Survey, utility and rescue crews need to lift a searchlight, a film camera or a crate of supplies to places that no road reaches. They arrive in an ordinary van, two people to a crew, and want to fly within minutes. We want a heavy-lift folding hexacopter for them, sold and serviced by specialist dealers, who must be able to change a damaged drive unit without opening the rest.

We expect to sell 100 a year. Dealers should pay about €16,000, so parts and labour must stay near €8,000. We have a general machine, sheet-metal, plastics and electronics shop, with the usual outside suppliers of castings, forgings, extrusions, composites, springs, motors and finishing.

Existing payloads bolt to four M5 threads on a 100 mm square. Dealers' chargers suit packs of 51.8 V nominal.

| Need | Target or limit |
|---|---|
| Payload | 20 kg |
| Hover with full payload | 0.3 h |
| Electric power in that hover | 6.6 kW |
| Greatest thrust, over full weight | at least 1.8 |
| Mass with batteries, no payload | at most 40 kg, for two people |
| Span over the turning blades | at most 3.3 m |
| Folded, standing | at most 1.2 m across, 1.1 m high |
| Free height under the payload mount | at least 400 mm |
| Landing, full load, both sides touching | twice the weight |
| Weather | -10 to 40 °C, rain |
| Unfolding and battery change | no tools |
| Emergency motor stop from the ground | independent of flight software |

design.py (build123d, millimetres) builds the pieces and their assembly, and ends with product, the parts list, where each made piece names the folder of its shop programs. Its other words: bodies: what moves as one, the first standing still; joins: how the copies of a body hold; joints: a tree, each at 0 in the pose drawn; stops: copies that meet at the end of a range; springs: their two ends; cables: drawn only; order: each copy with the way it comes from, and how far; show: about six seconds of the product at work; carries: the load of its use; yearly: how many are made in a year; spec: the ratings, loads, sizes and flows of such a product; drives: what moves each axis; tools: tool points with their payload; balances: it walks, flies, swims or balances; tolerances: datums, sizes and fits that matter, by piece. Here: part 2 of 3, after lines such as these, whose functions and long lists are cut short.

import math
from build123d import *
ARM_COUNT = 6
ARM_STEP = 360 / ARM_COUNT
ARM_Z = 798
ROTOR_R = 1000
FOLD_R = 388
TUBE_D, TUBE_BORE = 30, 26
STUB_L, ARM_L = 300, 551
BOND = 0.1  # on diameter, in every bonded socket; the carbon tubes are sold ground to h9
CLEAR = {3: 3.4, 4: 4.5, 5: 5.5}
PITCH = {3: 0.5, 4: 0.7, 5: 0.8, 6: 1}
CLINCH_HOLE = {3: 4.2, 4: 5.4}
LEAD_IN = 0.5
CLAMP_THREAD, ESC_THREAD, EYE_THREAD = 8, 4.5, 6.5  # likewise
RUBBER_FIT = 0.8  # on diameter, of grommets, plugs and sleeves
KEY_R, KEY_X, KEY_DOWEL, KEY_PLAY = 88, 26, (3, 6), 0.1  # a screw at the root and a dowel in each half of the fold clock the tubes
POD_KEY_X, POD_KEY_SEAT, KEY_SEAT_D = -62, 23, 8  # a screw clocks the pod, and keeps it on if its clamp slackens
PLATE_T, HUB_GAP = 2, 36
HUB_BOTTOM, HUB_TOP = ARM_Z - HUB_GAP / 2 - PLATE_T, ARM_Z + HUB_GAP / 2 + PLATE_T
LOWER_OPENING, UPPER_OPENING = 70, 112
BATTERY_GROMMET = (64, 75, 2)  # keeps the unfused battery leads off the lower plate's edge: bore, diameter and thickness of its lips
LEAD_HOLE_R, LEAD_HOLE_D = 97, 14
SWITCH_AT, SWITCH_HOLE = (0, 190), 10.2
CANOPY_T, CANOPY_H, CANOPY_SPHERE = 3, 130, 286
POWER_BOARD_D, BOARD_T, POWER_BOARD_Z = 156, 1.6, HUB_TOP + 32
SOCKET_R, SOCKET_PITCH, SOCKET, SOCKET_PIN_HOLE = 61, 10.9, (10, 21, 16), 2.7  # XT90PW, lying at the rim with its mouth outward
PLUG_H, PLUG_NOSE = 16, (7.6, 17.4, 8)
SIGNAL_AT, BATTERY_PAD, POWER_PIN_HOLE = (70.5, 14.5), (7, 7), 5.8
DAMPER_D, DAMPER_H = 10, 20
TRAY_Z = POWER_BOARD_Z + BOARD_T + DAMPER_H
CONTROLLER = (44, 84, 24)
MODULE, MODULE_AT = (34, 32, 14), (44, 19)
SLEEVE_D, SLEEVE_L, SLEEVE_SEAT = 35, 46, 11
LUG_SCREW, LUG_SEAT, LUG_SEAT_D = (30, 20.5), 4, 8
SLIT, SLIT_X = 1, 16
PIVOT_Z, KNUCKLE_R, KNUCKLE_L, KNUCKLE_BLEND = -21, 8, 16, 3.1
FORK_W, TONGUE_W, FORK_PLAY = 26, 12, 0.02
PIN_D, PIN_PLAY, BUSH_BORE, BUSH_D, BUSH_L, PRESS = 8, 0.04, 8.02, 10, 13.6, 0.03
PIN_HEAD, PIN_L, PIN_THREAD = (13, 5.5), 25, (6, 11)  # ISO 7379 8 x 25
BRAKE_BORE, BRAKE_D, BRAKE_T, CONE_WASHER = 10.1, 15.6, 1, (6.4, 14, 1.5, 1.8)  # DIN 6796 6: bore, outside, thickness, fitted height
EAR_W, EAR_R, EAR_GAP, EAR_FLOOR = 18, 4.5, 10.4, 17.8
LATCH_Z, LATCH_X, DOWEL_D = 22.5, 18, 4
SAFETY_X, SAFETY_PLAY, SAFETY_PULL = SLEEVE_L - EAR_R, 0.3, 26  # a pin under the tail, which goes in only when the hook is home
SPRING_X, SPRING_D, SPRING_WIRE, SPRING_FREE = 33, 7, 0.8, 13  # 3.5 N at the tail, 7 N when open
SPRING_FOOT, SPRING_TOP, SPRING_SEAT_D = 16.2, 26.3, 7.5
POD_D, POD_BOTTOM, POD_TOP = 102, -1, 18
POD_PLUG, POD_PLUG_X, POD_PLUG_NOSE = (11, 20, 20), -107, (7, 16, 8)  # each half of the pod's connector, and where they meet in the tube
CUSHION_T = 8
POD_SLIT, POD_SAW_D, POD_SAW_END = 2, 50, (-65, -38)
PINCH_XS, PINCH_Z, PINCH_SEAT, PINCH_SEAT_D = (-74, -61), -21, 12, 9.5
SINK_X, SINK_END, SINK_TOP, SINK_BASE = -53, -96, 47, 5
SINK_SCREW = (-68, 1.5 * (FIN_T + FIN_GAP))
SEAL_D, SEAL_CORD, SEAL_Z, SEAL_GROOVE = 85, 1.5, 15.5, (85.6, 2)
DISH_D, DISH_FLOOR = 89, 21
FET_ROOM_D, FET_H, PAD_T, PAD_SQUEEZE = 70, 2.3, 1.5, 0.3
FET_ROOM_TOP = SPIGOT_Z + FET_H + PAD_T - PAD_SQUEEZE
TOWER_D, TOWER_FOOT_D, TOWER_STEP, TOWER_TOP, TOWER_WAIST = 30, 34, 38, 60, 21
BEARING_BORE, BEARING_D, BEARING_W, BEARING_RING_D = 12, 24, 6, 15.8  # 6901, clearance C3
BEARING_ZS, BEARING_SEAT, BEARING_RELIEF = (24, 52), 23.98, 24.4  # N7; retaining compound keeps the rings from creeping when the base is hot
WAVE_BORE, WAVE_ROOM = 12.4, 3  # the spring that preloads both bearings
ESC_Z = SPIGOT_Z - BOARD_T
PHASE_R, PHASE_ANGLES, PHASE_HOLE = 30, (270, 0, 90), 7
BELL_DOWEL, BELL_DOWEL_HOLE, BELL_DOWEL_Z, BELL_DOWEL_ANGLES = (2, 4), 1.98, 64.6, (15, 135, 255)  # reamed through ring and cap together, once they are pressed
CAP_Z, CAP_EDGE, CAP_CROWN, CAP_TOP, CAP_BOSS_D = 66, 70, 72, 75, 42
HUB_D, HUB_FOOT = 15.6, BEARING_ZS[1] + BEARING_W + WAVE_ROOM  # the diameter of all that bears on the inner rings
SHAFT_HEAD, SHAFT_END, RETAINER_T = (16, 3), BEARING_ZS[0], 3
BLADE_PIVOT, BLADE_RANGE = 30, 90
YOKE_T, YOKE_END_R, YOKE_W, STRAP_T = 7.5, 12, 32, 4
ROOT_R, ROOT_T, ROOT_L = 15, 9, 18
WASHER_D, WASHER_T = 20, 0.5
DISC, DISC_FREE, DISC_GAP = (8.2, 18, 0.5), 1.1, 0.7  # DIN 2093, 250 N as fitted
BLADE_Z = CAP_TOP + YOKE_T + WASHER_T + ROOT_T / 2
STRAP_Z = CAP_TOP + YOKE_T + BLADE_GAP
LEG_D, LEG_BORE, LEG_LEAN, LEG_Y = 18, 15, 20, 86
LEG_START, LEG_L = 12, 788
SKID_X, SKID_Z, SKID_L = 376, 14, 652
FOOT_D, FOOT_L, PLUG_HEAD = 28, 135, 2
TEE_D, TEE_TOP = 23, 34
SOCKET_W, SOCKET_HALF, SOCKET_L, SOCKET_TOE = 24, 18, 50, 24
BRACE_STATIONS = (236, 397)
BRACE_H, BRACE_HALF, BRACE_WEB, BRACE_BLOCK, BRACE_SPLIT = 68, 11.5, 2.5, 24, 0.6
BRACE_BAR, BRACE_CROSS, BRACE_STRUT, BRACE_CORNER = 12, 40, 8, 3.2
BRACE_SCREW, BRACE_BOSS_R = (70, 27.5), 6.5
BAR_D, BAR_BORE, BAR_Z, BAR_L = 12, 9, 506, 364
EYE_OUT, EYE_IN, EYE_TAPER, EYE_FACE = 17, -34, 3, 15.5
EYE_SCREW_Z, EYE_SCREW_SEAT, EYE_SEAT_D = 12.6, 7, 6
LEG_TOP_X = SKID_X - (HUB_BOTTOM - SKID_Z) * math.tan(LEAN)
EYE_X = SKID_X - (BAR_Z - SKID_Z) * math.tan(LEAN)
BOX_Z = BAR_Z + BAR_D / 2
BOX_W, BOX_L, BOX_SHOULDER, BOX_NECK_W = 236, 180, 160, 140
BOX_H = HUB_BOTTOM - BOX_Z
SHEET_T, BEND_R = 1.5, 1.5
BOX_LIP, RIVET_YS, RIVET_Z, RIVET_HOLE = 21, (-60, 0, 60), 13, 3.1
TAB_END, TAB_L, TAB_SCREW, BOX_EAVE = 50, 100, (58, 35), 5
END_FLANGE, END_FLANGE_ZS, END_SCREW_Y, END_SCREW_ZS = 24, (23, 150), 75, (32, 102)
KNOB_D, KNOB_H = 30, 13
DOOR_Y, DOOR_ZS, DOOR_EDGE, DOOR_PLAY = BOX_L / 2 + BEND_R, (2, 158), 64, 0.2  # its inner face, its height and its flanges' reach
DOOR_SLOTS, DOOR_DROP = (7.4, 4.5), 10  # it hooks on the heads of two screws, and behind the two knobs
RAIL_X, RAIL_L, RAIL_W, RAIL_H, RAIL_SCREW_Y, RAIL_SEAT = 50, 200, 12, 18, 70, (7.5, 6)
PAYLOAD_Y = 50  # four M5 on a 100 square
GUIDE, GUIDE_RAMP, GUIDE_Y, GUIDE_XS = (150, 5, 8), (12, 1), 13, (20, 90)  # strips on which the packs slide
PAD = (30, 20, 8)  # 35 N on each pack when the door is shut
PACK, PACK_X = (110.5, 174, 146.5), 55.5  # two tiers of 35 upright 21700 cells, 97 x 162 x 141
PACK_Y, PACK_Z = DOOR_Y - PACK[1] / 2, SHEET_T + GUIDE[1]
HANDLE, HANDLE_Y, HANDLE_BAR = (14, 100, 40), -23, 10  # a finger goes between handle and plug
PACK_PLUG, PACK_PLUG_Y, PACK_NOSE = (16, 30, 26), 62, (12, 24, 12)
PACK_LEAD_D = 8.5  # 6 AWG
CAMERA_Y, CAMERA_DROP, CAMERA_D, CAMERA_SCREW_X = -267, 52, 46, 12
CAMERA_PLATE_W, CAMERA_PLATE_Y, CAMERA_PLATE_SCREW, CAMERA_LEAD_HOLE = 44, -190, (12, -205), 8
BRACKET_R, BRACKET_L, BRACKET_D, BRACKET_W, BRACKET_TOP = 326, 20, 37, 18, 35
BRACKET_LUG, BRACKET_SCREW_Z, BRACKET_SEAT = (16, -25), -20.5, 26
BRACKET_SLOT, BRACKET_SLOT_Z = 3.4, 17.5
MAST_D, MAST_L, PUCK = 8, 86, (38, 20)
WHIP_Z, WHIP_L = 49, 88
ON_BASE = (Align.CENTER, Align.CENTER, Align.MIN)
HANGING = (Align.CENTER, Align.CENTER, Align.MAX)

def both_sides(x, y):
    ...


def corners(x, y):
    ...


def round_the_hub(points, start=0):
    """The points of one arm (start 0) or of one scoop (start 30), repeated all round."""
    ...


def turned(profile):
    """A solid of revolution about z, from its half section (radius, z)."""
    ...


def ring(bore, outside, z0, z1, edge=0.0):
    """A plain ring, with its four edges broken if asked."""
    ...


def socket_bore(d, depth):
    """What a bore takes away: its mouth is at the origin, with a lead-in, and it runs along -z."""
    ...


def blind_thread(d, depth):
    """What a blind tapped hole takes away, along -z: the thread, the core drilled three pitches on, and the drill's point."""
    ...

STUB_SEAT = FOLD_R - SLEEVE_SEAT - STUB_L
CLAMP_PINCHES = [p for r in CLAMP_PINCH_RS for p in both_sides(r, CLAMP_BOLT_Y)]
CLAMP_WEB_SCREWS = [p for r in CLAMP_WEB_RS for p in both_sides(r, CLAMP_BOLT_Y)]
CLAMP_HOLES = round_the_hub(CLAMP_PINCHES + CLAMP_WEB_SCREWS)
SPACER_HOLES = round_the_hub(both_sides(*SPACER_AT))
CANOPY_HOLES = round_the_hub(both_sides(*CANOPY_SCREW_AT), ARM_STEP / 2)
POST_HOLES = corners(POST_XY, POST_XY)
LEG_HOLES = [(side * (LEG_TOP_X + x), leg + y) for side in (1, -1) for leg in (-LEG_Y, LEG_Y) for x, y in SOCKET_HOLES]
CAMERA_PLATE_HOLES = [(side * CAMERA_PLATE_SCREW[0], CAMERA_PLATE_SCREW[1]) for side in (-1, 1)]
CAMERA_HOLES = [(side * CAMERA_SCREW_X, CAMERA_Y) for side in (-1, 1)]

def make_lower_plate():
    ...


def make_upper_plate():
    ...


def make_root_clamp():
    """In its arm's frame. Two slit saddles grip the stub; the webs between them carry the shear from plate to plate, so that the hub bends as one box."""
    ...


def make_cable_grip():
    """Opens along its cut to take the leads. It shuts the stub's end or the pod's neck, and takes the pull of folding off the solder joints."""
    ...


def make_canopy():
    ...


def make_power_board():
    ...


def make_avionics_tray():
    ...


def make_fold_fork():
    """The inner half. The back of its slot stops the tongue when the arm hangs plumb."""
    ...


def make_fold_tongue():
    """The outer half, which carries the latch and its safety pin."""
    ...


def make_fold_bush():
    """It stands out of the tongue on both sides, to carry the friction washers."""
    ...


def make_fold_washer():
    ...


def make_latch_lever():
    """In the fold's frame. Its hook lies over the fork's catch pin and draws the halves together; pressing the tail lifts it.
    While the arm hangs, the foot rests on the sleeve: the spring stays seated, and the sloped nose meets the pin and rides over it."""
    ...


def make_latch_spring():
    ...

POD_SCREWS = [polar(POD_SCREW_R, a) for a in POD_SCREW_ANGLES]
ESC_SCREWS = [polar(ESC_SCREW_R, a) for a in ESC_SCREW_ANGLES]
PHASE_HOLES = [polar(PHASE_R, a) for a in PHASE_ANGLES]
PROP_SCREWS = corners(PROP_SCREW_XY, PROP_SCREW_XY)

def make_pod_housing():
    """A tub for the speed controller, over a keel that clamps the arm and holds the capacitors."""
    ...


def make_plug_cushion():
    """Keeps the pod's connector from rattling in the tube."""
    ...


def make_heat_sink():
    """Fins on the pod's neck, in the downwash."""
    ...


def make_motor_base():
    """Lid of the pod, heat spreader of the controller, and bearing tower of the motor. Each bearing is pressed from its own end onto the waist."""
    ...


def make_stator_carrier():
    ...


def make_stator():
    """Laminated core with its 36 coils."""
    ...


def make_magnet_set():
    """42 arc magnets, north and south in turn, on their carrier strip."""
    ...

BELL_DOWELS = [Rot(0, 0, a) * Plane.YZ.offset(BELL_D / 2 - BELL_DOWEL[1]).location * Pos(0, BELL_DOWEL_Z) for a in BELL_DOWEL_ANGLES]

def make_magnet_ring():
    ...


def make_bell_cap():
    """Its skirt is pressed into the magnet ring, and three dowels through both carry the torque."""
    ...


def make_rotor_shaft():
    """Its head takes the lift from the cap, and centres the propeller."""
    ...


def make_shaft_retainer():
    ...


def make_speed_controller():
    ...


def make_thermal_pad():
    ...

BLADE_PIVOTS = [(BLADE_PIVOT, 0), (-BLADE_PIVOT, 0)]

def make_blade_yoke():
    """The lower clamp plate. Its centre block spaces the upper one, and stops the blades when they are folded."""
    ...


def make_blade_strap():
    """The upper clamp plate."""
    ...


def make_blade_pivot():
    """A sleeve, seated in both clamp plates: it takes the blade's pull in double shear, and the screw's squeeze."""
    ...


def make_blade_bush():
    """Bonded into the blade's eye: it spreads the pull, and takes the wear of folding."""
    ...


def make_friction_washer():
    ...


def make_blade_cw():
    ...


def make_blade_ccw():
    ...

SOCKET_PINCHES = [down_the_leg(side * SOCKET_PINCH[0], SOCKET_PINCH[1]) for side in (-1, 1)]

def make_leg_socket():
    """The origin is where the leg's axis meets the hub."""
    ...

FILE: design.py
def make_skid_tee():
    r = TEE_D / 2
    with BuildPart() as tee:
        with BuildSketch(Plane.XZ):
            with BuildLine():
                RadiusArc((r, 0), (0, -r), r)
                Polyline((r, 0), (r, TEE_TOP - 1), (r - 1, TEE_TOP), (0, TEE_TOP), (0, -r))
            make_face()
        revolve(axis=Axis.Z)
        with Locations((0, 0, TEE_TOP)):
            add(socket_bore(LEG_D + BOND, TEE_TOP - LEG_START), mode=Mode.SUBTRACT)
        Cylinder((LEG_D + BOND) / 2, 2 * TEE_D, rotation=(90, 0, 0), mode=Mode.SUBTRACT)
    return tee.part


EYE_SEAT = BAR_L / 2 - EYE_X


def make_bar_eye():
    """z runs outward along the cross bar; the leg crosses it at the origin. It pinches the leg, so that the gear of one side can be drawn off."""
    r = TEE_D / 2
    with BuildPart() as eye:
        add(turned([(0, EYE_IN), (r - EYE_TAPER, EYE_IN), (r, EYE_IN + EYE_TAPER), (r, EYE_OUT - 1), (r - 1, EYE_OUT), (0, EYE_OUT)]))
        with Locations(Plane((0, 0, EYE_IN), z_dir=(0, 0, -1))):
            add(socket_bore(BAR_D + BOND, EYE_SEAT - EYE_IN), mode=Mode.SUBTRACT)
        Cylinder(LEG_D / 2, 2 * TEE_D, rotation=(0, 90 - LEG_LEAN, 0), mode=Mode.SUBTRACT)
        split(bisect_by=Plane.XY.rotated((0, -LEG_LEAN, 0)).offset(EYE_FACE), keep=Keep.BOTTOM)
        Box(2 * TEE_D, SLIT, EYE_OUT, align=ON_BASE, mode=Mode.SUBTRACT)
        with Locations(Plane.XZ * Pos(0, EYE_SCREW_Z)):
            add(blind_thread(3, EYE_THREAD), mode=Mode.SUBTRACT)
            Cylinder(CLEAR[3] / 2, TEE_D, align=ON_BASE, mode=Mode.SUBTRACT)
            with Locations((0, 0, EYE_SCREW_SEAT)):
                Cylinder(EYE_SEAT_D / 2, TEE_D, align=ON_BASE, mode=Mode.SUBTRACT)
    return eye.part


def make_brace_half():
    """Two of these clamp both legs of a side. x runs along the skid, y along the legs; the halves meet at z = 0."""
    with BuildPart() as brace:
        with BuildSketch(Plane.XY.offset(BRACE_HALF)):
            Rectangle(2 * LEG_Y + BRACE_BLOCK, BRACE_H)
            with BuildSketch(mode=Mode.PRIVATE) as windows:
                Rectangle(2 * (BRACE_SCREW[0] - BRACE_BOSS_R), BRACE_H - 2 * BRACE_BAR)
                slant = math.degrees(math.atan2(BRACE_H / 2 - BRACE_BAR, BRACE_CROSS))
                for angle in (-slant, slant):
                    Rectangle(2 * LEG_Y, BRACE_STRUT, rotation=angle, mode=Mode.SUBTRACT)
                fillet(windows.vertices(), BRACE_CORNER)
            add(windows.sketch, mode=Mode.SUBTRACT)
        extrude(amount=-BRACE_WEB)
        with BuildSketch(Plane.XY.offset(BRACE_HALF)) as saddles:
            with Locations((-LEG_Y, 0), (LEG_Y, 0)):
                Rectangle(BRACE_BLOCK, BRACE_H)
            with Locations(*corners(*BRACE_SCREW)):
                Rectangle(2 * BRACE_BOSS_R - 2, 2 * BRACE_BOSS_R)
            fillet([v for v in saddles.vertices() if abs(v.X) < LEG_Y and abs(v.Y) < BRACE_SCREW[1]], 4.2)
        extrude(amount=BRACE_SPLIT / 2 - BRACE_HALF)
        with Locations((-LEG_Y, 0), (LEG_Y, 0)):
            Cylinder(LEG_D / 2, BRACE_H, rotation=(90, 0, 0), mode=Mode.SUBTRACT)
        with Locations(*both_sides(*BRACE_SCREW)):
            Hole(CLEAR[4] / 2)
        with Locations(*both_sides(-BRACE_SCREW[0], BRACE_SCREW[1])):
            Hole(4 / 2)
    return brace.part


def make_skid_sleeve():
    """z = 0 at the skid's end."""
    bore, r = (LEG_D - RUBBER_FIT) / 2, FOOT_D / 2
    return turned([(bore, 0), (r - 2, 0), (r, 2), (r, FOOT_L - 8), (bore + 2, FOOT_L), (bore, FOOT_L)])


def make_payload_rail():
    """Traps both cross bars under the box's floor, and carries the payload."""
    with BuildPart() as rail:
        with BuildSketch(Plane.YZ):
            Rectangle(RAIL_L, RAIL_H, align=(Align.CENTER, Align.MAX))
            with Locations((-LEG_Y, 0), (LEG_Y, 0)):
                SlotCenterToCenter(BAR_D, BAR_D, rotation=90, mode=Mode.SUBTRACT)
        extrude(amount=RAIL_W / 2, both=True)
        with Locations(*[Plane((*p, -RAIL_H), z_dir=(0, 0, -1)) for p in both_sides(0, RAIL_SCREW_Y)]):
            CounterBoreHole(CLEAR[4] / 2, RAIL_SEAT[0] / 2, RAIL_SEAT[1])
        with Locations(*both_sides(0, PAYLOAD_Y)):
            Hole(5 / 2)
    return rail.part


# ---------------------------------------------------------------- Battery box

RAIL_HOLES = corners(RAIL_X, RAIL_SCREW_Y)
BOX_INSIDE = BOX_W / 2 - SHEET_T


def bent_section(plane, *middle):
    """A sheet's section, from the corners of its middle line."""
    with BuildSketch(plane) as section:
        with BuildLine():
            FilletPolyline(*middle, radius=BEND_R + SHEET_T / 2)
        trace(line_width=SHEET_T)
    return section.sketch


def make_box_floor():
    x, z = BOX_INSIDE - SHEET_T / 2, SHEET_T / 2
    with BuildPart() as floor:
        extrude(bent_section(Plane.XZ, (-x, BOX_LIP), (-x, z), (x, z), (x, BOX_LIP)), BOX_L / 2, both=True)
        with Locations(*RAIL_HOLES):
            Hole(CLINCH_HOLE[4] / 2)
        with Locations(*[Plane.YZ * Pos(y, RIVET_Z) for y in RIVET_YS]):
            Hole(RIVET_HOLE / 2)
    return floor.part


def make_box_side():
    """Wall, shoulder, neck and the tab that hangs from the hub."""
    wall, neck, shoulder, tab = (BOX_W - SHEET_T) / 2, (BOX_NECK_W - SHEET_T) / 2, BOX_SHOULDER - SHEET_T / 2, BOX_H - SHEET_T / 2
    with BuildPart() as side:
        extrude(bent_section(Plane.XZ, (wall, 0), (wall, shoulder), (neck, shoulder), (neck, tab), (TAB_END, tab)), BOX_L / 2, both=True)
        with Locations(*[(0, way * (TAB_L + BOX_L) / 2, BOX_H - BOX_EAVE) for way in (-1, 1)]):
            Box(BOX_W, BOX_L, BOX_EAVE, align=ON_BASE, mode=Mode.SUBTRACT)
        with Locations(*[(*p, BOX_H) for p in both_sides(*TAB_SCREW)]):
            Hole(CLINCH_HOLE[4] / 2)
        with Locations(*[Plane.YZ * Pos(y, RIVET_Z) for y in RIVET_YS]):
            Hole(RIVET_HOLE / 2)
        with Locations(*[Plane.YZ * Pos(y, z) for y in (-END_SCREW_Y, END_SCREW_Y) for z in END_SCREW_ZS]):
            Hole(CLINCH_HOLE[4] / 2)
    return side.part


END_GAP = 0.5


def end_outline():
    """The flat face of the front panel: (half width, z) up one side."""
    wide, narrow, step = BOX_INSIDE - SHEET_T - BEND_R, BOX_NECK_W / 2 - SHEET_T - END_GAP, BOX_SHOULDER - SHEET_T - END_GAP
    return [(wide, SHEET_T + END_GAP), (wide, step), (narrow, step), (narrow, BOX_H - BOX_EAVE)]


def make_box_end():
    """The front panel."""
    x, y, (low, high) = BOX_INSIDE - SHEET_T / 2, (BOX_L - SHEET_T) / 2, END_FLANGE_ZS
    with BuildPart() as end:
        with BuildSketch(Plane.XZ.offset(-y)):
            Polygon(*end_outline(), *[(-a, b) for a, b in reversed(end_outline())], align=None)
        extrude(amount=SHEET_T / 2, both=True)
        edge = BOX_L / 2 - END_FLANGE
        extrude(bent_section(Plane.XY.offset(low), (-x, edge), (-x, y), (x, y), (x, edge)), high - low, dir=(0, 0, 1))
        with Locations(*[Plane.YZ * Pos(END_SCREW_Y, z) for z in END_SCREW_ZS]):
            Hole(CLINCH_HOLE[4] / 2)
    return end.part


def make_box_door():
    """Pushed on from behind and let down, it hooks itself on; the knobs need only be slackened. The neck stays open above it, so that a hand reaches the plugs."""
    x, y, (low, high) = BOX_W / 2 + DOOR_PLAY + SHEET_T / 2, DOOR_Y + SHEET_T / 2, DOOR_ZS
    with BuildPart() as door:
        extrude(bent_section(Plane.XY.offset(low), (-x, DOOR_EDGE), (-x, y), (x, y), (x, DOOR_EDGE)), high - low, dir=(0, 0, 1))
        with BuildSketch(Plane.YZ):
            for z, width in zip(END_SCREW_ZS, DOOR_SLOTS):
                SlotCenterPoint((END_SCREW_Y, z - DOOR_DROP / 2), (END_SCREW_Y, z), width)
                SlotCenterPoint((DOOR_EDGE, z - DOOR_DROP), (END_SCREW_Y, z - DOOR_DROP), width)
        extrude(amount=BOX_W, both=True, mode=Mode.SUBTRACT)
    return door.part


def make_battery_guide():
    """A slick strip with a ramp at each end; it is glued on by its face at y = 0."""
    (length, height, width), (ramp, toe) = GUIDE, GUIDE_RAMP
    with BuildPart() as guide:
        with BuildSketch():
            Polygon((-length / 2, 0), (length / 2, 0), (length / 2, toe), (length / 2 - ramp, height), (ramp - length / 2, height), (-length / 2, toe), align=None)
        extrude(amount=width)
    return guide.part


def make_battery_pad():
    """On the front panel. The door pushes the pack into it, and squeezes it by a quarter."""
    with BuildPart() as pad:
        with BuildSketch():
            RectangleRounded(*PAD[:2], 3)
        extrude(amount=PAD[2])
    return pad.part


# ---------------------------------------------------------------- Camera and antennas

def make_camera_plate():
    with BuildPart() as plate:
        with BuildSketch():
            with Locations((0, CAMERA_Y)):
                Circle(CAMERA_PLATE_W / 2)
                Rectangle(CAMERA_PLATE_W, CAMERA_PLATE_Y - CAMERA_Y, align=(Align.CENTER, Align.MIN))
                Circle(CAMERA_LEAD_HOLE / 2, mode=Mode.SUBTRACT)
            with Locations(*CAMERA_HOLES, *CAMERA_PLATE_HOLES):
                Circle(CLEAR[3] / 2, mode=Mode.SUBTRACT)
        extrude(amount=PLATE_T)
    return plate.part


def make_antenna_bracket():
    """A slit collar on the stub, with a socket for an antenna or the mast, and an open slot into which its lead is laid."""
    lug_w, lug_z = BRACKET_LUG
    with BuildPart() as bracket:
        with BuildSketch(Plane.YZ):
            Circle(BRACKET_D / 2)
            Rectangle(BRACKET_W, BRACKET_TOP, align=(Align.CENTER, Align.MIN))
            Rectangle(lug_w, -lug_z, align=(Align.CENTER, Align.MAX))
            Circle(TUBE_D / 2, mode=Mode.SUBTRACT)
            Rectangle(POD_SLIT, -lug_z, align=(Align.CENTER, Align.MAX), mode=Mode.SUBTRACT)
        extrude(amount=BRACKET_L / 2, both=True)
        with Locations((0, 0, BRACKET_TOP)):
            add(socket_bore(MAST_D + 2 * BOND, BRACKET_TOP - BRACKET_SEAT), mode=Mode.SUBTRACT)
        with Locations((BRACKET_SLOT / 2, 0, BRACKET_SLOT_Z)):
            Box(BRACKET_L, BRACKET_SLOT, BRACKET_TOP, align=(Align.MAX, Align.CENTER, Align.MIN), mode=Mode.SUBTRACT)
        with Locations(Plane.XZ * Pos(0, BRACKET_SCREW_Z)):
            Cylinder(2.3 / 2, lug_w, align=HANGING, mode=Mode.SUBTRACT)
            Cylinder(CLEAR[3] / 2, lug_w, align=ON_BASE, mode=Mode.SUBTRACT)
    return bracket.part


# ---------------------------------------------------------------- Bought parts

def make_tube(d, bore, length):
    return ring(bore, d, 0, length)


def keyed_tube(start, length, *keys):
    """In the fold's frame. It comes cut to length, with its key holes drilled in one jig; each key is (x, the way it comes from, diameter)."""
    with BuildPart() as tube:
        with Locations(Plane.YZ.offset(start)):
            add(make_tube(TUBE_D, TUBE_BORE, length))
        for x, side, d in keys:
            with Locations(Plane((x, 0, 0), z_dir=side)):
                Cylinder((d + KEY_PLAY) / 2, TUBE_D, align=ON_BASE, mode=Mode.SUBTRACT)
    return tube.part


def make_stub_tube():
    return keyed_tube(STUB_SEAT - FOLD_R, STUB_L, (KEY_R - FOLD_R, (0, 0, 1), 3), (-KEY_X, (0, 0, 1), KEY_DOWEL[0]))


def make_arm_tube():
    return keyed_tube(SLEEVE_SEAT, ARM_L, (KEY_X, (0, 0, 1), KEY_DOWEL[0]), (ROTOR_R - FOLD_R + POD_KEY_X, (0, -1, 0), 4))


def screw(d, length, profile, key):
    """A screw with the head of that half profile and a hexagon socket."""
    top = profile[-1][1]
    with BuildPart() as part:
        add(turned([(0, -length), (d / 2 - 0.4, -length), (d / 2, 0.4 - length), (d / 2, 0), *profile, (0, top)]))
        with BuildSketch(Plane.XY.offset(top)):
            RegularPolygon(key / 2, 6, major_radius=False)
        extrude(amount=-0.55 * top, mode=Mode.SUBTRACT)
    return part.part


def make_cap_screw(d, length):
    r, key = {3: (2.75, 2.5), 4: (3.5, 3), 5: (4.25, 4)}[d]
    return screw(d, length, [(r, 0), (r, 0.9 * d), (0.9 * r, d)], key)


def make_button_screw(d, length):
    r, h, key = 0.95 * d, 0.55 * d, {3: 2, 4: 2.5, 5: 3}[d]
    return screw(d, length, [(r, 0), (r, 0.15 * h), (0.9 * r, 0.4 * h), (0.65 * key, h)], key)


def make_tapping_screw():
    return turned([(0, -16), (1.45, -13.7), (1.45, 0), (2.75, 0), (2.75, 1.4), (1.8, 2.4), (0, 2.4)])


def make_disc_spring():
    """At its free height, about the middle of its gap."""
    (bore, outside, thick), half = DISC, DISC_FREE / 2
    return turned([(bore / 2, half - thick), (outside / 2, -half), (outside / 2, thick - half), (bore / 2, half)])


def make_clinch_nut(d):
    body, h, shank = {3: (3.15, 1.5), 4: (3.95, 2)}[d] + (CLINCH_HOLE[d] / 2,)
    return turned([(d / 2, -0.9), (shank, -0.9), (shank, 0), (body, 0), (body, h), (d / 2, h)])


def make_standoff(length):
    return ring(3, CLINCH_HOLE[3], 0, length)


def make_rivet():
    grip = 2 * SHEET_T
    return turned([(0, 1.8), (1.7, 1.2), (2.6, 0), (1.5, 0), (1.5, -grip), (2.6, -grip), (1.7, -grip - 1.2), (0, -grip - 1.8)])


def make_dowel(d, length):
    r, edge = d / 2, d / 10
    return turned([(0, 0), (r - edge, 0), (r, edge), (r, length - edge), (r - edge, length), (0, length)])


def make_fold_pin():
    """A shoulder screw; z = 0 under its head."""
    r, (head, head_h), (d, tail) = (PIN_D - PIN_PLAY) / 2, PIN_HEAD, PIN_THREAD
    with BuildPart() as pin:
        add(screw(d, PIN_L + tail, [(head / 2, 0), (head / 2, head_h - LEAD_IN), (head / 2 - LEAD_IN, head_h)], 4))
        Cylinder(r, PIN_L, align=HANGING)
    return pin.part


def make_cone_washer():
    """As fitted; its rim lies on z = 0."""
    bore, outside, thick, height = CONE_WASHER
    return turned([(bore / 2, height - thick), (outside / 2, 0), (outside / 2, thick), (bore / 2, height)])


def make_lock_nut():
    with BuildPart() as nut:
        with BuildSketch():
            RegularPolygon(5, 6, major_radius=False)
        extrude(amount=5.2)
        add(turned([(0, 5.2), (4.7, 5.2), (4.7, 6.3), (4, 7), (0, 7)]))
        Hole(PIN_THREAD[0] / 2)
    return nut.part


def make_safety_pin():
    """z = 0 under its head. Two balls behind the far ear keep it in until its button is pressed; they and its cord are left out"""
    r, end = (DOWEL_D - PIN_PLAY) / 2, EAR_W + 4
    return turned([(0, -10), (1.5, -10), (1.5, -8), (4, -8), (4, -6.5), (2.8, -5), (2.8, -2.5), (4, -1), (4, 0), (r, 0), (r, end - LEAD_IN), (r - LEAD_IN, end), (0, end)])


def make_wave_spring():
    """The room it fills as fitted, at half its free height; z = 0 on the bearing."""
    return ring(WAVE_BORE, HUB_D, 0, WAVE_ROOM)


def make_inner_ring():
    return ring(BEARING_BORE, BEARING_RING_D, 0, BEARING_W)


def make_outer_ring():
    a, b, shield = BEARING_RING_D / 2 + 0.05, BEARING_D / 2, TOWER_WAIST / 2 - 0.3
    return turned([(a, 0.3), (shield, 0.3), (shield, 0), (b, 0), (b, BEARING_W), (shield, BEARING_W), (shield, BEARING_W - 0.3), (a, BEARING_W - 0.3)])


def make_o_ring():
    with BuildPart() as seal:
        Torus((SEAL_D + SEAL_CORD) / 2, SEAL_CORD / 2)
    return seal.part


def make_damper():
    """A rubber bobbin with an M3 stud below and an M3 insert above."""
    r = DAMPER_D / 2
    return turned([(0, -8), (1.5, -8), (1.5, 0), (3.5, 0), (r, 2), (r, 4), (3.5, DAMPER_H / 2), (r, DAMPER_H - 4), (r, DAMPER_H), (1.5, DAMPER_H), (1.5, DAMPER_H - 7), (0, DAMPER_H - 7)])


def make_case(size, corner=3):
    """A boxed unit with round upright edges."""
    with BuildPart() as case:
        Box(*size, align=ON_BASE)
        fillet(case.edges().filter_by(Axis.Z), corner)
    return case.part


def keyed(size, tight=0.0):
    """A connector's body or nose, hanging from z = 0: the bevelled end is minus."""
    with BuildPart() as body:
        Box(size[0] + tight, size[1] + tight, size[2], align=HANGING)
        chamfer(body.edges().filter_by(Axis.Z).group_by(Axis.Y)[-1], size[0] / 4)
    return body.part


def make_arm_socket():
    with BuildPart() as socket:
        add(keyed(SOCKET))
        with Locations((0, 0, PLUG_NOSE[2] - SOCKET[2])):
            add(keyed(PLUG_NOSE), mode=Mode.SUBTRACT)
    return socket.part


def make_arm_plug():
    with BuildPart() as plug:
        add(keyed((*SOCKET[:2], PLUG_H)))
        with Locations((0, 0, PLUG_NOSE[2])):
            add(keyed(PLUG_NOSE, PRESS))
    return plug.part


def make_pod_socket():
    """On the pod's pigtail; z = 0 at its mouth."""
    with BuildPart() as socket:
        add(make_case(POD_PLUG))
        with Locations((0, 0, POD_PLUG_NOSE[2])):
            add(keyed(POD_PLUG_NOSE), mode=Mode.SUBTRACT)
    return socket.part


def make_pod_plug():
    """On the arm's loom; z = 0 at the socket's mouth."""
    with BuildPart() as plug:
        with Locations((0, 0, -POD_PLUG[2])):
            add(make_case(POD_PLUG))
        with Locations((0, 0, POD_PLUG_NOSE[2])):
            add(keyed(POD_PLUG_NOSE, PRESS))
    return plug.part


def make_battery():
    """Both packs lie the same way round, with the handle in the box's neck and the socket at the door."""
    width, length, height = HANDLE
    with BuildPart() as pack:
        add(make_case(PACK, 6))
        with BuildSketch(Plane.YZ):
            with Locations((HANDLE_Y, PACK[2])):
                RectangleRounded(length, 2 * height, HANDLE_BAR + 4)
                RectangleRounded(length - 2 * HANDLE_BAR, 2 * (height - HANDLE_BAR), 4, mode=Mode.SUBTRACT)
        extrude(amount=width / 2, both=True)
        with Locations((0, PACK_PLUG_Y, PACK[2])):
            add(keyed(PACK_NOSE), mode=Mode.SUBTRACT)
    return pack.part


def make_battery_plug():
    with BuildPart() as plug:
        add(make_case(PACK_PLUG))
        add(keyed(PACK_NOSE, PRESS))
        with Locations(*both_sides(0, BATTERY_PAD[1])):
            Hole(PACK_LEAD_D / 2)
    return plug.part


def make_grommet(hole, depth=PLATE_T):
    """z = 0 under its flange; its sleeve fills the hole."""
    r, bore = (hole + RUBBER_FIT) / 2, hole / 2 - 1.4
    return turned([(bore, -depth), (r, -depth), (r, 0), (r + 1.5, 0), (r + 1.5, 1), (r + 1, 1.5), (bore + 0.5, 1.5), (bore, 1)])


def make_battery_grommet():
    """z = 0 on the plate's underside; its groove takes the plate between two lips."""
    bore, outside, lip = BATTERY_GROMMET
    with BuildPart() as grommet:
        with BuildSketch(Plane.XZ) as section:
            with Locations((bore / 2, PLATE_T / 2)):
                Rectangle((outside - bore) / 2, PLATE_T + 2 * lip, align=(Align.MIN, Align.CENTER))
            fillet(section.vertices(), lip * 0.75)
            with Locations(((LOWER_OPENING + RUBBER_FIT) / 2, 0)):
                Rectangle(outside - LOWER_OPENING, PLATE_T, align=Align.MIN, mode=Mode.SUBTRACT)
        revolve(axis=Axis.Z)
    return grommet.part


def make_arming_switch():
    """z = 0 on the panel's face; its thread is M10 x 0.75."""
    return turned([(0, -19), (2.5, -19), (2.5, -14), (4.5, -14), (4.5, -10), (5, -10), (5, 0), (7, 0), (7, 1.5), (4, 2), (4, 4), (0, 4)])


def make_switch_nut():
    with BuildPart() as nut:
        with BuildSketch():
            RegularPolygon(8, 6, major_radius=False)
            Circle(5, mode=Mode.SUBTRACT)
        extrude(amount=5)
    return nut.part


def make_door_knob():
    r = KNOB_D / 2
    with BuildPart() as knob:
        add(turned([(0, -6), (2, -6), (2, 0), (6, 0), (6, 4), (r - 1, 5), (r, 6), (r, KNOB_H - 2), (r - 3, KNOB_H), (0, KNOB_H)]))
        with PolarLocations(r + 1, 12):
            Hole(2)
    return knob.part


def make_skid_plug():
    r = (LEG_BORE + RUBBER_FIT) / 2
    return turned([(0, -PLUG_HEAD), (LEG_D / 2 - 1, -PLUG_HEAD), (LEG_D / 2, 0), (r, 0), (r, 11), (r - 1, 12), (0, 12)])


def make_camera():
    """A ball camera on its foot; z = 0 at the foot's face, and it looks toward -y."""
    r = CAMERA_D / 2
    with BuildPart() as camera:
        add(turned([(0, 0), (18, 0), (18, -10), (11, -14), (11, r - CAMERA_DROP - 5), (0, r - CAMERA_DROP - 5)]))
        with Locations((0, 0, -CAMERA_DROP)):
            Sphere(r)
            with Locations(Plane.XZ):
                Cylinder(10, r + 1, align=ON_BASE)
                with Locations((0, 0, r)):
                    Cylinder(7, 1, align=ON_BASE, mode=Mode.SUBTRACT)
        with Locations((-CAMERA_SCREW_X, 0), (CAMERA_SCREW_X, 0)):
            Cylinder(3 / 2, 8, align=HANGING, mode=Mode.SUBTRACT)
    return camera.part


def make_whip_antenna():
    """On its SMA elbow; z = 0 at the bottom of the bracket's socket."""
    collar, top = BRACKET_TOP - BRACKET_SEAT, WHIP_Z - BRACKET_SEAT
    with BuildPart() as whip:
        add(turned([(0, 0), (MAST_D / 2, 0), (MAST_D / 2, collar + 5), (3, collar + 7), (3, top + 2), (0, top + 2)]))
        with Locations(Plane.XZ * Pos(0, top)):
            Cylinder(1.25, WHIP_L, align=ON_BASE)
    return whip.part


def make_satellite_receiver():
    """z = 0 at the top of the mast."""
    r, h = PUCK[0] / 2, PUCK[1]
    bore = (MAST_D + BOND) / 2
    return turned([(0, 0), (bore, 0), (bore, -14), (7, -14), (8, -7), (r, -6), (r, h - 16), (r - 4, h - 10), (r - 11, h - 6), (0, h - 6)])


# ---------------------------------------------------------------- Places

FLIP = Rot(180, 0, 0)
TO_X, TO_Y, TO_MINUS_Y = Rot(0, 90, 0), Rot(-90, 0, 0), Rot(90, 0, 0)  # turn a piece's z that way
ARMS = [Pos(0, 0, ARM_Z) * Rot(0, 0, k * ARM_STEP) for k in range(ARM_COUNT)]
FOLDS = [arm * Pos(FOLD_R, 0, 0) for arm in ARMS]
GRIP_XS = (-SLEEVE_SEAT - STUB_L, SLEEVE_SEAT + ARM_L)
PODS = [arm * Pos(ROTOR_R, 0, 0) for arm in ARMS]
POD_PLUGS = [pod * Pos(POD_PLUG_X, 0, 0) * TO_X for pod in PODS]
PROPS = [pod * Rot(0, 0, 90) for pod in PODS]
ROOTS = [prop * Rot(0, 0, turn) * Pos(BLADE_PIVOT, 0, BLADE_Z) for prop in PROPS for turn in (0, 180)]
CLOCKWISE = [k % 2 == 1 for k in range(ARM_COUNT)]
SIDES = [Rot(0, 0, 0), Rot(0, 0, 180)]
LEG_FRAMES = [side * Pos(SKID_X, 0, SKID_Z) * Rot(0, -LEG_LEAN, 0) for side in SIDES]
LEG_PLACES = [(side, way * y) for side, way in zip(SIDES, (1, -1)) for y in (-LEG_Y, LEG_Y)]
LEGS = [side * Pos(SKID_X, y, SKID_Z) * Rot(0, -LEG_LEAN, 0) for side, y in LEG_PLACES]
SOCKETS = [side * Pos(LEG_TOP_X, y, HUB_BOTTOM) for side, y in LEG_PLACES]
EYES = [side * Pos(EYE_X, y, BAR_Z) * TO_X for side, y in LEG_PLACES]
SKID_ENDS = [side * Pos(SKID_X, 0, SKID_Z) * turn * Pos(0, 0, -SKID_L / 2) for side in SIDES for turn in (TO_Y, TO_MINUS_Y)]
BRACES = [frame * Pos(0, 0, s) * Rot(0, 0, turn) * Plane.YZ.location for frame in LEG_FRAMES for s in BRACE_STATIONS for turn in (0, 180)]
BOX = Pos(0, 0, BOX_Z)
BOX_SIDES = [BOX * side for side in SIDES]
WALL_HOLES = {y: [BOX * Pos(side * BOX_W / 2, y, z) * Rot(0, side * 90, 0) for side in (1, -1) for z in END_SCREW_ZS] for y in (-END_SCREW_Y, END_SCREW_Y)}  # z points out of the wall
PANEL_HOLES, DOOR_HOLES = WALL_HOLES.values()
PACKS = [BOX * Pos(side * PACK_X, PACK_Y, PACK_Z) for side in (1, -1)]
PACK_MIDDLE = PACK_Z + PACK[2] / 2
GUIDE_SEATS = [*[(x, SHEET_T, (0, 0, 1)) for x in GUIDE_XS], (BOX_INSIDE, PACK_MIDDLE, (-1, 0, 0)), (GUIDE_XS[1], BOX_SHOULDER - SHEET_T, (0, 0, -1))]  # on floor, wall and shoulder
GUIDES = [BOX * Pos(0, GUIDE_Y, 0) * side * Plane((x, 0, z), (0, 1, 0), Vector(0, 1, 0).cross(Vector(facing))).offset(-GUIDE[2] / 2).location for side in SIDES for x, z, facing in GUIDE_SEATS]
ARM_SOCKETS = [Rot(0, 0, k * ARM_STEP) * Pos(SOCKET_R, 0, POWER_BOARD_Z + BOARD_T + SOCKET[0] / 2) * TO_X * FLIP for k in range(ARM_COUNT)]  # minus lies at the arm's -y
BRACKET_ARMS = (0, 3, 4)  # two whips, and the mast
BRACKETS = [ARMS[k] * Pos(BRACKET_R, 0, 0) for k in BRACKET_ARMS]
TRAY_TOP = TRAY_Z + PLATE_T

if __name__ == "__main__":
    root_clamp, fork, tongue, bush, fold_pin = make_root_clamp(), make_fold_fork(), make_fold_tongue(), make_fold_bush(), make_fold_pin()
    fold_washer, cone_washer, lock_nut, safety_pin = make_fold_washer(), make_cone_washer(), make_lock_nut(), make_safety_pin()
    lever, spring, dowel, key_dowel, bell_dowel = make_latch_lever(), make_latch_spring(), make_dowel(DOWEL_D, EAR_W), make_dowel(*KEY_DOWEL), make_dowel(*BELL_DOWEL)
    stub, arm_tube, pod_plug, pod_socket, cushion = make_stub_tube(), make_arm_tube(), make_pod_plug(), make_pod_socket(), make_plug_cushion()
    housing, sink, base, carrier, stator = make_pod_housing(), make_heat_sink(), make_motor_base(), make_stator_carrier(), make_stator()
    magnets, magnet_ring, cap, shaft = make_magnet_set(), make_magnet_ring(), make_bell_cap(), make_rotor_shaft()
    wave_spring, retainer, inner_ring, outer_ring = make_wave_spring(), make_shaft_retainer(), make_inner_ring(), make_outer_ring()
    controller, thermal_pad, o_ring = make_speed_controller(), make_thermal_pad(), make_o_ring()
    yoke, strap, pivot, washer, disc = make_blade_yoke(), make_blade_strap(), make_blade_pivot(), make_friction_washer(), make_disc_spring()
    blade_cw, blade_ccw, blade_bush = make_blade_cw(), make_blade_ccw(), make_blade_bush()
    leg, skid, bar = make_tube(LEG_D, LEG_BORE, LEG_L), make_tube(LEG_D, LEG_BORE, SKID_L), make_tube(BAR_D, BAR_BORE, BAR_L)
    socket, tee, eye, brace, sleeve, skid_plug = make_leg_socket(), make_skid_tee(), make_bar_eye(), make_brace_half(), make_skid_sleeve(), make_skid_plug()
    rail, box_side, guide, pad, knob, rivet = make_payload_rail(), make_box_side(), make_battery_guide(), make_battery_pad(), make_door_knob(), make_rivet()
    pack, pack_plug, module = make_battery(), make_battery_plug(), make_case(MODULE)
    arm_socket, arm_plug = make_arm_socket(), make_arm_plug()
    bracket, whip, damper, tapping = make_antenna_bracket(), make_whip_antenna(), make_damper(), make_tapping_screw()
    clinch_m3, clinch_m4 = make_clinch_nut(3), make_clinch_nut(4)
    grip, grommet, phase_grommet = make_cable_grip(), make_grommet(LEAD_HOLE_D), make_grommet(PHASE_HOLE, DISH_FLOOR - FET_ROOM_TOP)
    rim_post, board_post = make_standoff(HUB_GAP + PLATE_T), make_standoff(POWER_BOARD_Z - HUB_TOP + PLATE_T)
    m3x5, m3x6, m3x8, m5x12 = (make_button_screw(*size) for size in ((3, 5), (3, 6), (3, 8), (5, 12)))
    m4x6, m4x8, m4x10, m4x20, m4x22, m4x30 = (make_button_screw(4, length) for length in (6, 8, 10, 20, 22, 30))
    cap3x10, cap3x12, cap3x25, cap4x6, cap4x10, cap4x16, cap4x30, cap5x20 = (make_cap_screw(*size) for size in ((3, 10), (3, 12), (3, 25), (4, 6), (4, 10), (4, 16), (4, 30), (5, 20)))

    assembly = Compound(children=[
        Pos(0, 0, HUB_BOTTOM) * make_lower_plate(),  # Lower plate-1
        Pos(0, 0, HUB_TOP - PLATE_T) * make_upper_plate(),  # Upper plate-1
        *[arm * root_clamp for arm in ARMS],  # Root clamp
        *[Pos(*p, HUB_TOP) * cap4x30 for p in round_the_hub(CLAMP_PINCHES)],  # Clamp bolt
        *[Pos(*p, HUB_TOP) * m4x8 for p in round_the_hub(CLAMP_WEB_SCREWS)],  # Deck screw
        *[Pos(*p, HUB_BOTTOM) * FLIP * m4x8 for p in CLAMP_HOLES],  # Belly screw
        *[Pos(*p, HUB_TOP) * FLIP * rim_post for p in SPACER_HOLES],  # Rim standoff
        *[Pos(*p, HUB_BOTTOM) * FLIP * m3x8 for p in SPACER_HOLES],  # Rim screw
        *[Pos(*p, HUB_TOP) * grommet for p in round_the_hub([(LEAD_HOLE_R, 0)], ARM_STEP / 2)],  # Deck grommet
        Pos(0, 0, HUB_BOTTOM) * make_battery_grommet(),  # Battery grommet-1
        Pos(0, 0, HUB_TOP) * make_canopy(),  # Canopy-1
        *[Pos(*p, HUB_TOP - PLATE_T) * FLIP * clinch_m3 for p in CANOPY_HOLES],  # Canopy nut
        *[Pos(*p, HUB_TOP + CANOPY_T) * m3x8 for p in CANOPY_HOLES],  # Canopy screw
        Pos(*SWITCH_AT, HUB_BOTTOM) * FLIP * make_arming_switch(),  # Arming switch-1
        Pos(*SWITCH_AT, HUB_BOTTOM + PLATE_T) * make_switch_nut(),  # Switch nut-1
        *[Pos(*p, HUB_TOP - PLATE_T) * board_post for p in POST_HOLES],  # Board standoff
        Pos(0, 0, POWER_BOARD_Z) * make_power_board(),  # Power board-1
        *[place * arm_socket for place in ARM_SOCKETS],  # Arm socket
        *[place * Pos(0, 0, -SOCKET[2]) * arm_plug for place in ARM_SOCKETS],  # Arm plug
        *[Pos(*p, POWER_BOARD_Z + BOARD_T) * damper for p in POST_HOLES],  # Damper
        Pos(0, 0, TRAY_Z) * make_avionics_tray(),  # Avionics tray-1
        *[Pos(*p, TRAY_TOP) * m3x8 for p in POST_HOLES],  # Tray screw
        Pos(0, 0, TRAY_TOP) * make_case(CONTROLLER),  # Flight controller-1
        Pos(MODULE_AT[0], -MODULE_AT[1], TRAY_TOP) * module,  # Control radio-1
        Pos(-MODULE_AT[0], -MODULE_AT[1], TRAY_TOP) * module,  # Telemetry radio-1
        Pos(MODULE_AT[0], MODULE_AT[1], TRAY_TOP) * module,  # Avionics regulator-1
        Pos(-MODULE_AT[0], MODULE_AT[1], TRAY_TOP) * module,  # Payload regulator-1

        *[fold * stub for fold in FOLDS],  # Stub tube
        *[arm * Pos(KEY_R, 0, HUB_TOP - ARM_Z) * m3x8 for arm in ARMS],  # Root key screw
        *[fold * fork for fold in FOLDS],  # Fold fork
        *[fold * tongue for fold in FOLDS],  # Fold tongue
        *[fold * Pos(-x, y, LUG_SEAT) * cap4x16 for fold in FOLDS for x, y in both_sides(*LUG_SCREW)],  # Fork screw
        *[fold * Pos(x, y, LUG_SEAT) * cap4x16 for fold in FOLDS for x, y in both_sides(*LUG_SCREW)],  # Tongue screw
        *[fold * Pos(x, 0, TUBE_BORE / 2 - LEAD_IN) * key_dowel for fold in FOLDS for x in (-KEY_X, KEY_X)],  # Key dowel
        *[fold * Pos(0, -BUSH_L / 2, PIVOT_Z) * TO_Y * bush for fold in FOLDS],  # Fold bush
        *[fold * Pos(0, y, PIVOT_Z) * TO_Y * fold_washer for fold in FOLDS for y in (-TONGUE_W / 2 - BRAKE_T, TONGUE_W / 2)],  # Fold washer
        *[fold * Pos(0, -FORK_W / 2, PIVOT_Z) * TO_MINUS_Y * fold_pin for fold in FOLDS],  # Fold pin
        *[fold * Pos(0, FORK_W / 2, PIVOT_Z) * TO_Y * cone_washer for fold in FOLDS],  # Fold spring washer
        *[fold * Pos(0, FORK_W / 2 + CONE_WASHER[3], PIVOT_Z) * TO_Y * lock_nut for fold in FOLDS],  # Fold nut
        *[fold * Pos(-EAR_R, -EAR_W / 2, LATCH_Z) * TO_Y * dowel for fold in FOLDS],  # Catch pin
        *[fold * Pos(LATCH_X, -EAR_W / 2, LATCH_Z) * TO_Y * dowel for fold in FOLDS],  # Latch pin
        *[fold * lever for fold in FOLDS],  # Latch lever
        *[fold * Pos(SPRING_X, 0, SPRING_FOOT) * spring for fold in FOLDS],  # Latch spring
        *[fold * Pos(SAFETY_X, -EAR_W / 2, LATCH_Z) * TO_Y * safety_pin for fold in FOLDS],  # Safety pin
        *[fold * arm_tube for fold in FOLDS],  # Arm tube
        *[place * pod_plug for place in POD_PLUGS],  # Pod plug
        *[place * pod_socket for place in POD_PLUGS],  # Pod socket
        *[place * Pos(0, 0, (POD_PLUG[2] - CUSHION_T) / 2) * cushion for place in POD_PLUGS],  # Plug cushion
        *[fold * Pos(x, 0, 0) * TO_X * grip for fold in FOLDS for x in GRIP_XS],  # Cable grip

        *[pod * housing for pod in PODS],  # Pod housing
        *[pod * Pos(x, -PINCH_SEAT, PINCH_Z) * TO_MINUS_Y * cap5x20 for pod in PODS for x in PINCH_XS],  # Pod clamp screw
        *[pod * Pos(POD_KEY_X, -POD_KEY_SEAT, 0) * TO_MINUS_Y * cap4x10 for pod in PODS],  # Pod key screw
        *[pod * sink for pod in PODS],  # Heat sink
        *[pod * Pos(*p, POD_TOP + SINK_BASE) * cap3x10 for pod in PODS for p in both_sides(*SINK_SCREW)],  # Heat sink screw
        *[pod * base for pod in PODS],  # Motor base
        *[pod * Pos(0, 0, SEAL_Z) * o_ring for pod in PODS],  # Pod seal
        *[pod * Pos(*p, POD_BOTTOM) * FLIP * cap3x25 for pod in PODS for p in POD_SCREWS],  # Motor screw
        *[pod * Pos(0, 0, FET_ROOM_TOP - PAD_T) * thermal_pad for pod in PODS],  # Thermal pad
        *[pod * Pos(0, 0, ESC_Z) * controller for pod in PODS],  # Speed controller
        *[pod * Pos(*p, ESC_Z) * FLIP * m3x5 for pod in PODS for p in ESC_SCREWS],  # Controller screw
        *[pod * Pos(*p, DISH_FLOOR) * phase_grommet for pod in PODS for p in PHASE_HOLES],  # Phase grommet
        *[pod * carrier for pod in PODS],  # Stator carrier
        *[pod * stator for pod in PODS],  # Stator
        *[pod * Pos(0, 0, z) * outer_ring for pod in PODS for z in BEARING_ZS],  # Bearing outer ring
        *[pod * Pos(0, 0, z) * inner_ring for pod in PODS for z in BEARING_ZS],  # Bearing inner ring
        *[pod * Pos(0, 0, HUB_FOOT - WAVE_ROOM) * wave_spring for pod in PODS],  # Wave spring
        *[pod * shaft for pod in PODS],  # Rotor shaft
        *[pod * retainer for pod in PODS],  # Shaft retainer
        *[pod * Pos(0, 0, BEARING_ZS[0] - RETAINER_T) * FLIP * m5x12 for pod in PODS],  # Retainer screw
        *[pod * cap for pod in PODS],  # Bell cap
        *[pod * magnet_ring for pod in PODS],  # Magnet ring
        *[pod * place * bell_dowel for pod in PODS for place in BELL_DOWELS],  # Bell dowel
        *[pod * magnets for pod in PODS],  # Magnet set

        *[prop * Pos(0, 0, CAP_TOP) * yoke for prop in PROPS],  # Blade yoke
        *[prop * Pos(0, 0, STRAP_Z) * strap for prop in PROPS],  # Blade strap
        *[prop * Pos(*p, STRAP_Z + STRAP_T) * m4x30 for prop in PROPS for p in PROP_SCREWS],  # Propeller screw
        *[prop * Pos(*p, CAP_TOP + YOKE_T) * pivot for prop in PROPS for p in BLADE_PIVOTS],  # Blade pivot
        *[prop * Pos(*p, STRAP_Z + STRAP_T) * m4x22 for prop in PROPS for p in BLADE_PIVOTS],  # Blade screw
        *[root * Pos(0, 0, z) * washer for root in ROOTS for z in (-ROOT_T / 2 - WASHER_T, ROOT_T / 2)],  # Friction washer
        *[root * Pos(0, 0, ROOT_T / 2 + WASHER_T + DISC_GAP / 2) * disc for root in ROOTS],  # Disc spring
        *[root * blade_bush for root in ROOTS],  # Blade bush
        *[root * blade_cw for n, root in enumerate(ROOTS) if CLOCKWISE[n // 2]],  # Blade CW
        *[root * blade_ccw for n, root in enumerate(ROOTS) if not CLOCKWISE[n // 2]],  # Blade CCW

        *[place * socket for place in SOCKETS],  # Leg socket
        *[Pos(*p, HUB_BOTTOM + PLATE_T) * m4x10 for p in LEG_HOLES],  # Socket screw
        *[place * Pos(x, -SOCKET_W / 2, z) * TO_MINUS_Y * m4x20 for place in SOCKETS for x, z in SOCKET_PINCHES],  # Leg clamp screw
        *[place * Pos(0, 0, LEG_START) * leg for place in LEGS],  # Leg
        *[place * tee for place in LEGS],  # Skid tee
        *[end * skid for end in SKID_ENDS[::2]],  # Skid
        *[end * sleeve for end in SKID_ENDS],  # Skid sleeve
        *[end * skid_plug for end in SKID_ENDS],  # Skid plug
        *[place * eye for place in EYES],  # Bar eye
        *[place * Pos(0, -EYE_SCREW_SEAT, EYE_SCREW_Z) * TO_MINUS_Y * cap3x12 for place in EYES],  # Eye screw
        *[Pos(-BAR_L / 2, y, BAR_Z) * TO_X * bar for y in (-LEG_Y, LEG_Y)],  # Cross bar
        *[place * brace for place in BRACES],  # Brace half
        *[place * Pos(*p, BRACE_HALF) * m4x20 for place in BRACES for p in both_sides(*BRACE_SCREW)],  # Brace screw

        BOX * make_box_floor(),  # Box floor-1
        *[place * box_side for place in BOX_SIDES],  # Box side
        BOX_SIDES[1] * make_box_end(),  # Box end-1
        BOX * make_box_door(),  # Box door-1
        *[place * Pos(BOX_W / 2, y, RIVET_Z) * TO_X * rivet for place in BOX_SIDES for y in RIVET_YS],  # Box rivet
        *[place * Pos(*p, BOX_H - SHEET_T) * FLIP * clinch_m4 for place in BOX_SIDES for p in both_sides(*TAB_SCREW)],  # Tab nut
        *[side * Pos(*p, HUB_BOTTOM + PLATE_T) * m4x6 for side in SIDES for p in both_sides(*TAB_SCREW)],  # Tab screw
        *[place * Pos(0, 0, -2 * SHEET_T) * FLIP * clinch_m4 for place in PANEL_HOLES],  # Panel nut
        *[place * m4x6 for place in PANEL_HOLES],  # Panel screw
        *[place * Pos(0, 0, -SHEET_T) * FLIP * clinch_m4 for place in DOOR_HOLES],  # Door nut
        *[place * cap4x6 for place in DOOR_HOLES[::2]],  # Door screw
        *[place * Pos(0, 0, DOOR_PLAY + SHEET_T) * knob for place in DOOR_HOLES[1::2]],  # Door knob
        *[BOX * Pos(x, 0, 0) * rail for x in (-RAIL_X, RAIL_X)],  # Payload rail
        *[BOX * Pos(*p, SHEET_T) * clinch_m4 for p in RAIL_HOLES],  # Rail nut
        *[BOX * Pos(*p, RAIL_SEAT[1] - RAIL_H) * FLIP * cap4x16 for p in RAIL_HOLES],  # Rail screw
        *[place * guide for place in GUIDES],  # Battery guide
        *[BOX * Pos(side * PACK_X, SHEET_T - BOX_L / 2, PACK_MIDDLE) * TO_Y * pad for side in (1, -1)],  # Battery pad
        *[place * pack for place in PACKS],  # Battery
        *[place * Pos(0, PACK_PLUG_Y, PACK[2]) * pack_plug for place in PACKS],  # Battery plug

        Pos(0, 0, HUB_BOTTOM - PLATE_T) * make_camera_plate(),  # Camera plate-1
        *[Pos(*p, HUB_BOTTOM + PLATE_T) * clinch_m3 for p in CAMERA_PLATE_HOLES],  # Camera plate nut
        *[Pos(*p, HUB_BOTTOM - PLATE_T) * FLIP * m3x6 for p in CAMERA_PLATE_HOLES],  # Camera plate screw
        Pos(0, CAMERA_Y, HUB_BOTTOM - PLATE_T) * make_camera(),  # Camera-1
        *[Pos(*p, HUB_BOTTOM) * m3x8 for p in CAMERA_HOLES],  # Camera screw
        Pos(0, CAMERA_Y, HUB_BOTTOM) * make_grommet(CAMERA_LEAD_HOLE),  # Camera grommet-1
        *[place * bracket for place in BRACKETS],  # Antenna bracket
        *[place * Pos(0, -BRACKET_LUG[0] / 2, BRACKET_SCREW_Z) * TO_MINUS_Y * tapping for place in BRACKETS],  # Bracket screw
        *[place * Pos(0, 0, BRACKET_SEAT) * whip for place in BRACKETS[:2]],  # Whip antenna
        BRACKETS[2] * Pos(0, 0, BRACKET_SEAT) * make_tube(MAST_D, MAST_D - 2, MAST_L),  # Mast-1
        BRACKETS[2] * Pos(0, 0, BRACKET_SEAT + MAST_L) * make_satellite_receiver(),  # Satellite receiver-1
    ])


# ---------------------------------------------------------------- The product

UP, DOWN, FORE, AFT = [0, 0, 1], [0, 0, -1], [0, -1, 0], [0, 1, 0]
EACH_ARM = range(ARM_COUNT)


def at(place, x=0.0, y=0.0, z=0.0):
    return [round(v, 3) for v in (place * Pos(x, y, z)).position]


def way(place, x=0.0, y=0.0, z=0.0):
    return [round(v, 5) for v in ((place * Pos(x, y, z)).position - place.position).normalized()]


def one(piece, k):
    return f"{piece}-{k + 1}"


def some(piece, k, count):
    """The k-th set of count copies."""
    return [one(piece, k * count + n) for n in range(count)]


def every(piece, count):
    return some(piece, 0, count)


def blades(k):
    return some("Blade CW" if CLOCKWISE[k] else "Blade CCW", k // 2, 2)


def put(copies, toward=None, travel=30):
    step = {"put": [copies] if isinstance(copies, str) else copies}
    return {**step, "from": toward, "travel": travel} if toward else step


def built_aside(name, steps, toward, travel):
    return [{"group": name, "steps": steps}, put("@" + name, toward, travel)]


def made(folder, material="aluminium 6061-T6", finish="#262626 anodised"):
    return {"folder": folder, "material": material, "finish": finish}


def unit(name, grams, finish="black plastic", **more):
    return {"bought": name, "grams": grams, "finish": finish, **more}


def carbon(d, bore, length):
    """The outer ply is of glass, which keeps the carbon off the aluminium that holds it."""
    return unit(f"carbon fibre tube {d} x {bore} x {length}", round(1.55e-3 * math.pi / 4 * (d**2 - bore**2) * length), "#2a2a2a paint", material="carbon fibre")


def black(name):
    return {"bought": name, "finish": "blackened steel"}


def thread(male, d, start, end):
    return {"male": male, "d": d, "pitch": PITCH[d], "from": list(start), "to": list(end)}


MOTOR = "frameless brushless outrunner motor 84 x 22, 36 slots, 42 poles, 100 rpm/V, 58.8 V 3.4 kW"
DOWEL = unit("hardened dowel pin ISO 8734 4 x 18", 1.8, "stainless steel", material="stainless steel 420")
POD_CONNECTOR = "latching cable connector with two 70 A and four signal contacts"
pieces = {
    "Lower plate": made("lower_plate"),
    "Upper plate": made("upper_plate"),
    "Root clamp": made("root_clamp"),
    "Canopy": made("canopy", "ASA", "#2b2b2b plastic"),
    "Power board": made("power_board", "FR4", "green plastic"),
    "Avionics tray": made("avionics_tray"),
    "Fold fork": made("fold_fork", "aluminium 7075-T6"),
    "Fold tongue": made("fold_tongue", "aluminium 7075-T6"),
    "Fold bush": made("fold_bush", "phosphor bronze", "phosphor bronze"),
    "Fold washer": made("fold_washer", "phenolic laminate", "#3a2c22 plastic"),
    "Latch lever": made("latch_lever", "stainless steel 420", "blackened steel"),
    "Latch spring": made("latch_spring", "stainless steel 304", "stainless steel"),
    "Cable grip": made("cable_grip", "rubber EPDM", "black rubber"),
    "Plug cushion": made("plug_cushion", "foam", "black foam"),
    "Pod housing": made("pod_housing"),
    "Heat sink": made("heat_sink"),
    "Motor base": made("motor_base"),
    "Stator carrier": made("stator_carrier", finish="aluminium"),
    "Thermal pad": made("thermal_pad", "silicone", "grey rubber"),  # filled silicone gap pad
    "Speed controller": made("speed_controller", "FR4", "green plastic"),
    "Rotor shaft": made("rotor_shaft", "stainless steel 303", "stainless steel"),
    "Shaft retainer": made("shaft_retainer", "stainless steel 303", "stainless steel"),
    "Bell cap": made("bell_cap", "aluminium 7075-T6"),
    "Magnet ring": made("magnet_ring", "mild steel S235", "#262626 paint"),
    "Blade yoke": made("blade_yoke"),
    "Blade strap": made("blade_strap"),
    "Blade pivot": made("blade_pivot", "alloy steel 42CrMo4", "nickel"),
    "Blade bush": made("blade_bush", "stainless steel 303", "stainless steel"),
    "Friction washer": made("friction_washer", "acetal (POM)", "black plastic"),
    "Blade CW": made("blade_cw", "PPS-GF40", "#383838 plastic"),
    "Blade CCW": made("blade_ccw", "PPS-GF40", "#383838 plastic"),
    "Leg socket": made("leg_socket"),
    "Skid tee": made("skid_tee"),
    "Bar eye": made("bar_eye"),
    "Brace half": made("brace_half"),
    "Skid sleeve": made("skid_sleeve", "rubber EPDM", "#333333 rubber"),
    "Payload rail": made("payload_rail"),
    "Box floor": made("box_floor", "aluminium 5052-H32"),
    "Box side": made("box_side", "aluminium 5052-H32"),
    "Box end": made("box_end", "aluminium 5052-H32"),
    "Box door": made("box_door", "aluminium 5052-H32"),
    "Battery guide": made("battery_guide", "PET", "black plastic"),
    "Battery pad": made("battery_pad", "foam", "black foam"),
    "Camera plate": made("camera_plate"),
    "Antenna bracket": made("antenna_bracket", "ASA", "#262626 plastic"),

    "Stub tube": carbon(TUBE_D, TUBE_BORE, STUB_L),
    "Arm tube": carbon(TUBE_D, TUBE_BORE, ARM_L),
    "Leg": carbon(LEG_D, LEG_BORE, LEG_L),
    "Skid": carbon(LEG_D, LEG_BORE, SKID_L),
    "Cross bar": carbon(BAR_D, BAR_BORE, BAR_L),
    "Mast": carbon(MAST_D, MAST_D - 2, MAST_L),
    "Skid plug": unit("tube plug 18", 3, "grey rubber", material="rubber"),
    "Stator": unit(MOTOR, 480, "copper"),
    "Magnet set": unit(MOTOR, 85, "nickel"),
    "Bearing outer ring": {"bought": "BEARING 6901"},
    "Bearing inner ring": {"bought": "BEARING 6901"},
    "Wave spring": unit("crest-to-crest wave spring with shim ends 15.6 x 12.4, free height 6, 80 N at 3", 1, "stainless steel", material="stainless spring steel 301"),
    "Disc spring": unit("disc spring DIN 2093 18 x 8.2 x 0.5", 0.9, "stainless steel", material="stainless spring steel 301", flexible=True),
    "Pod seal": {"bought": f"ORING {SEAL_D}x{SEAL_CORD}"},
    "Catch pin": DOWEL, "Latch pin": DOWEL, "Key dowel": {"bought": "ISO2338 3x6"}, "Bell dowel": {"bought": "ISO2338 2x4"},
    "Fold pin": unit("hardened and ground shoulder screw ISO 7379 8 x 25", 17, "blackened steel", material="alloy steel 42CrMo4", threads=[thread(True, PIN_THREAD[0], (0, 0, -PIN_L), (0, 0, -PIN_L - PIN_THREAD[1]))]),
    "Fold spring washer": unit("conical spring washer DIN 6796 6", 1.4, "blackened steel", material="spring steel"), "Fold nut": black("ISO7040 M6"),
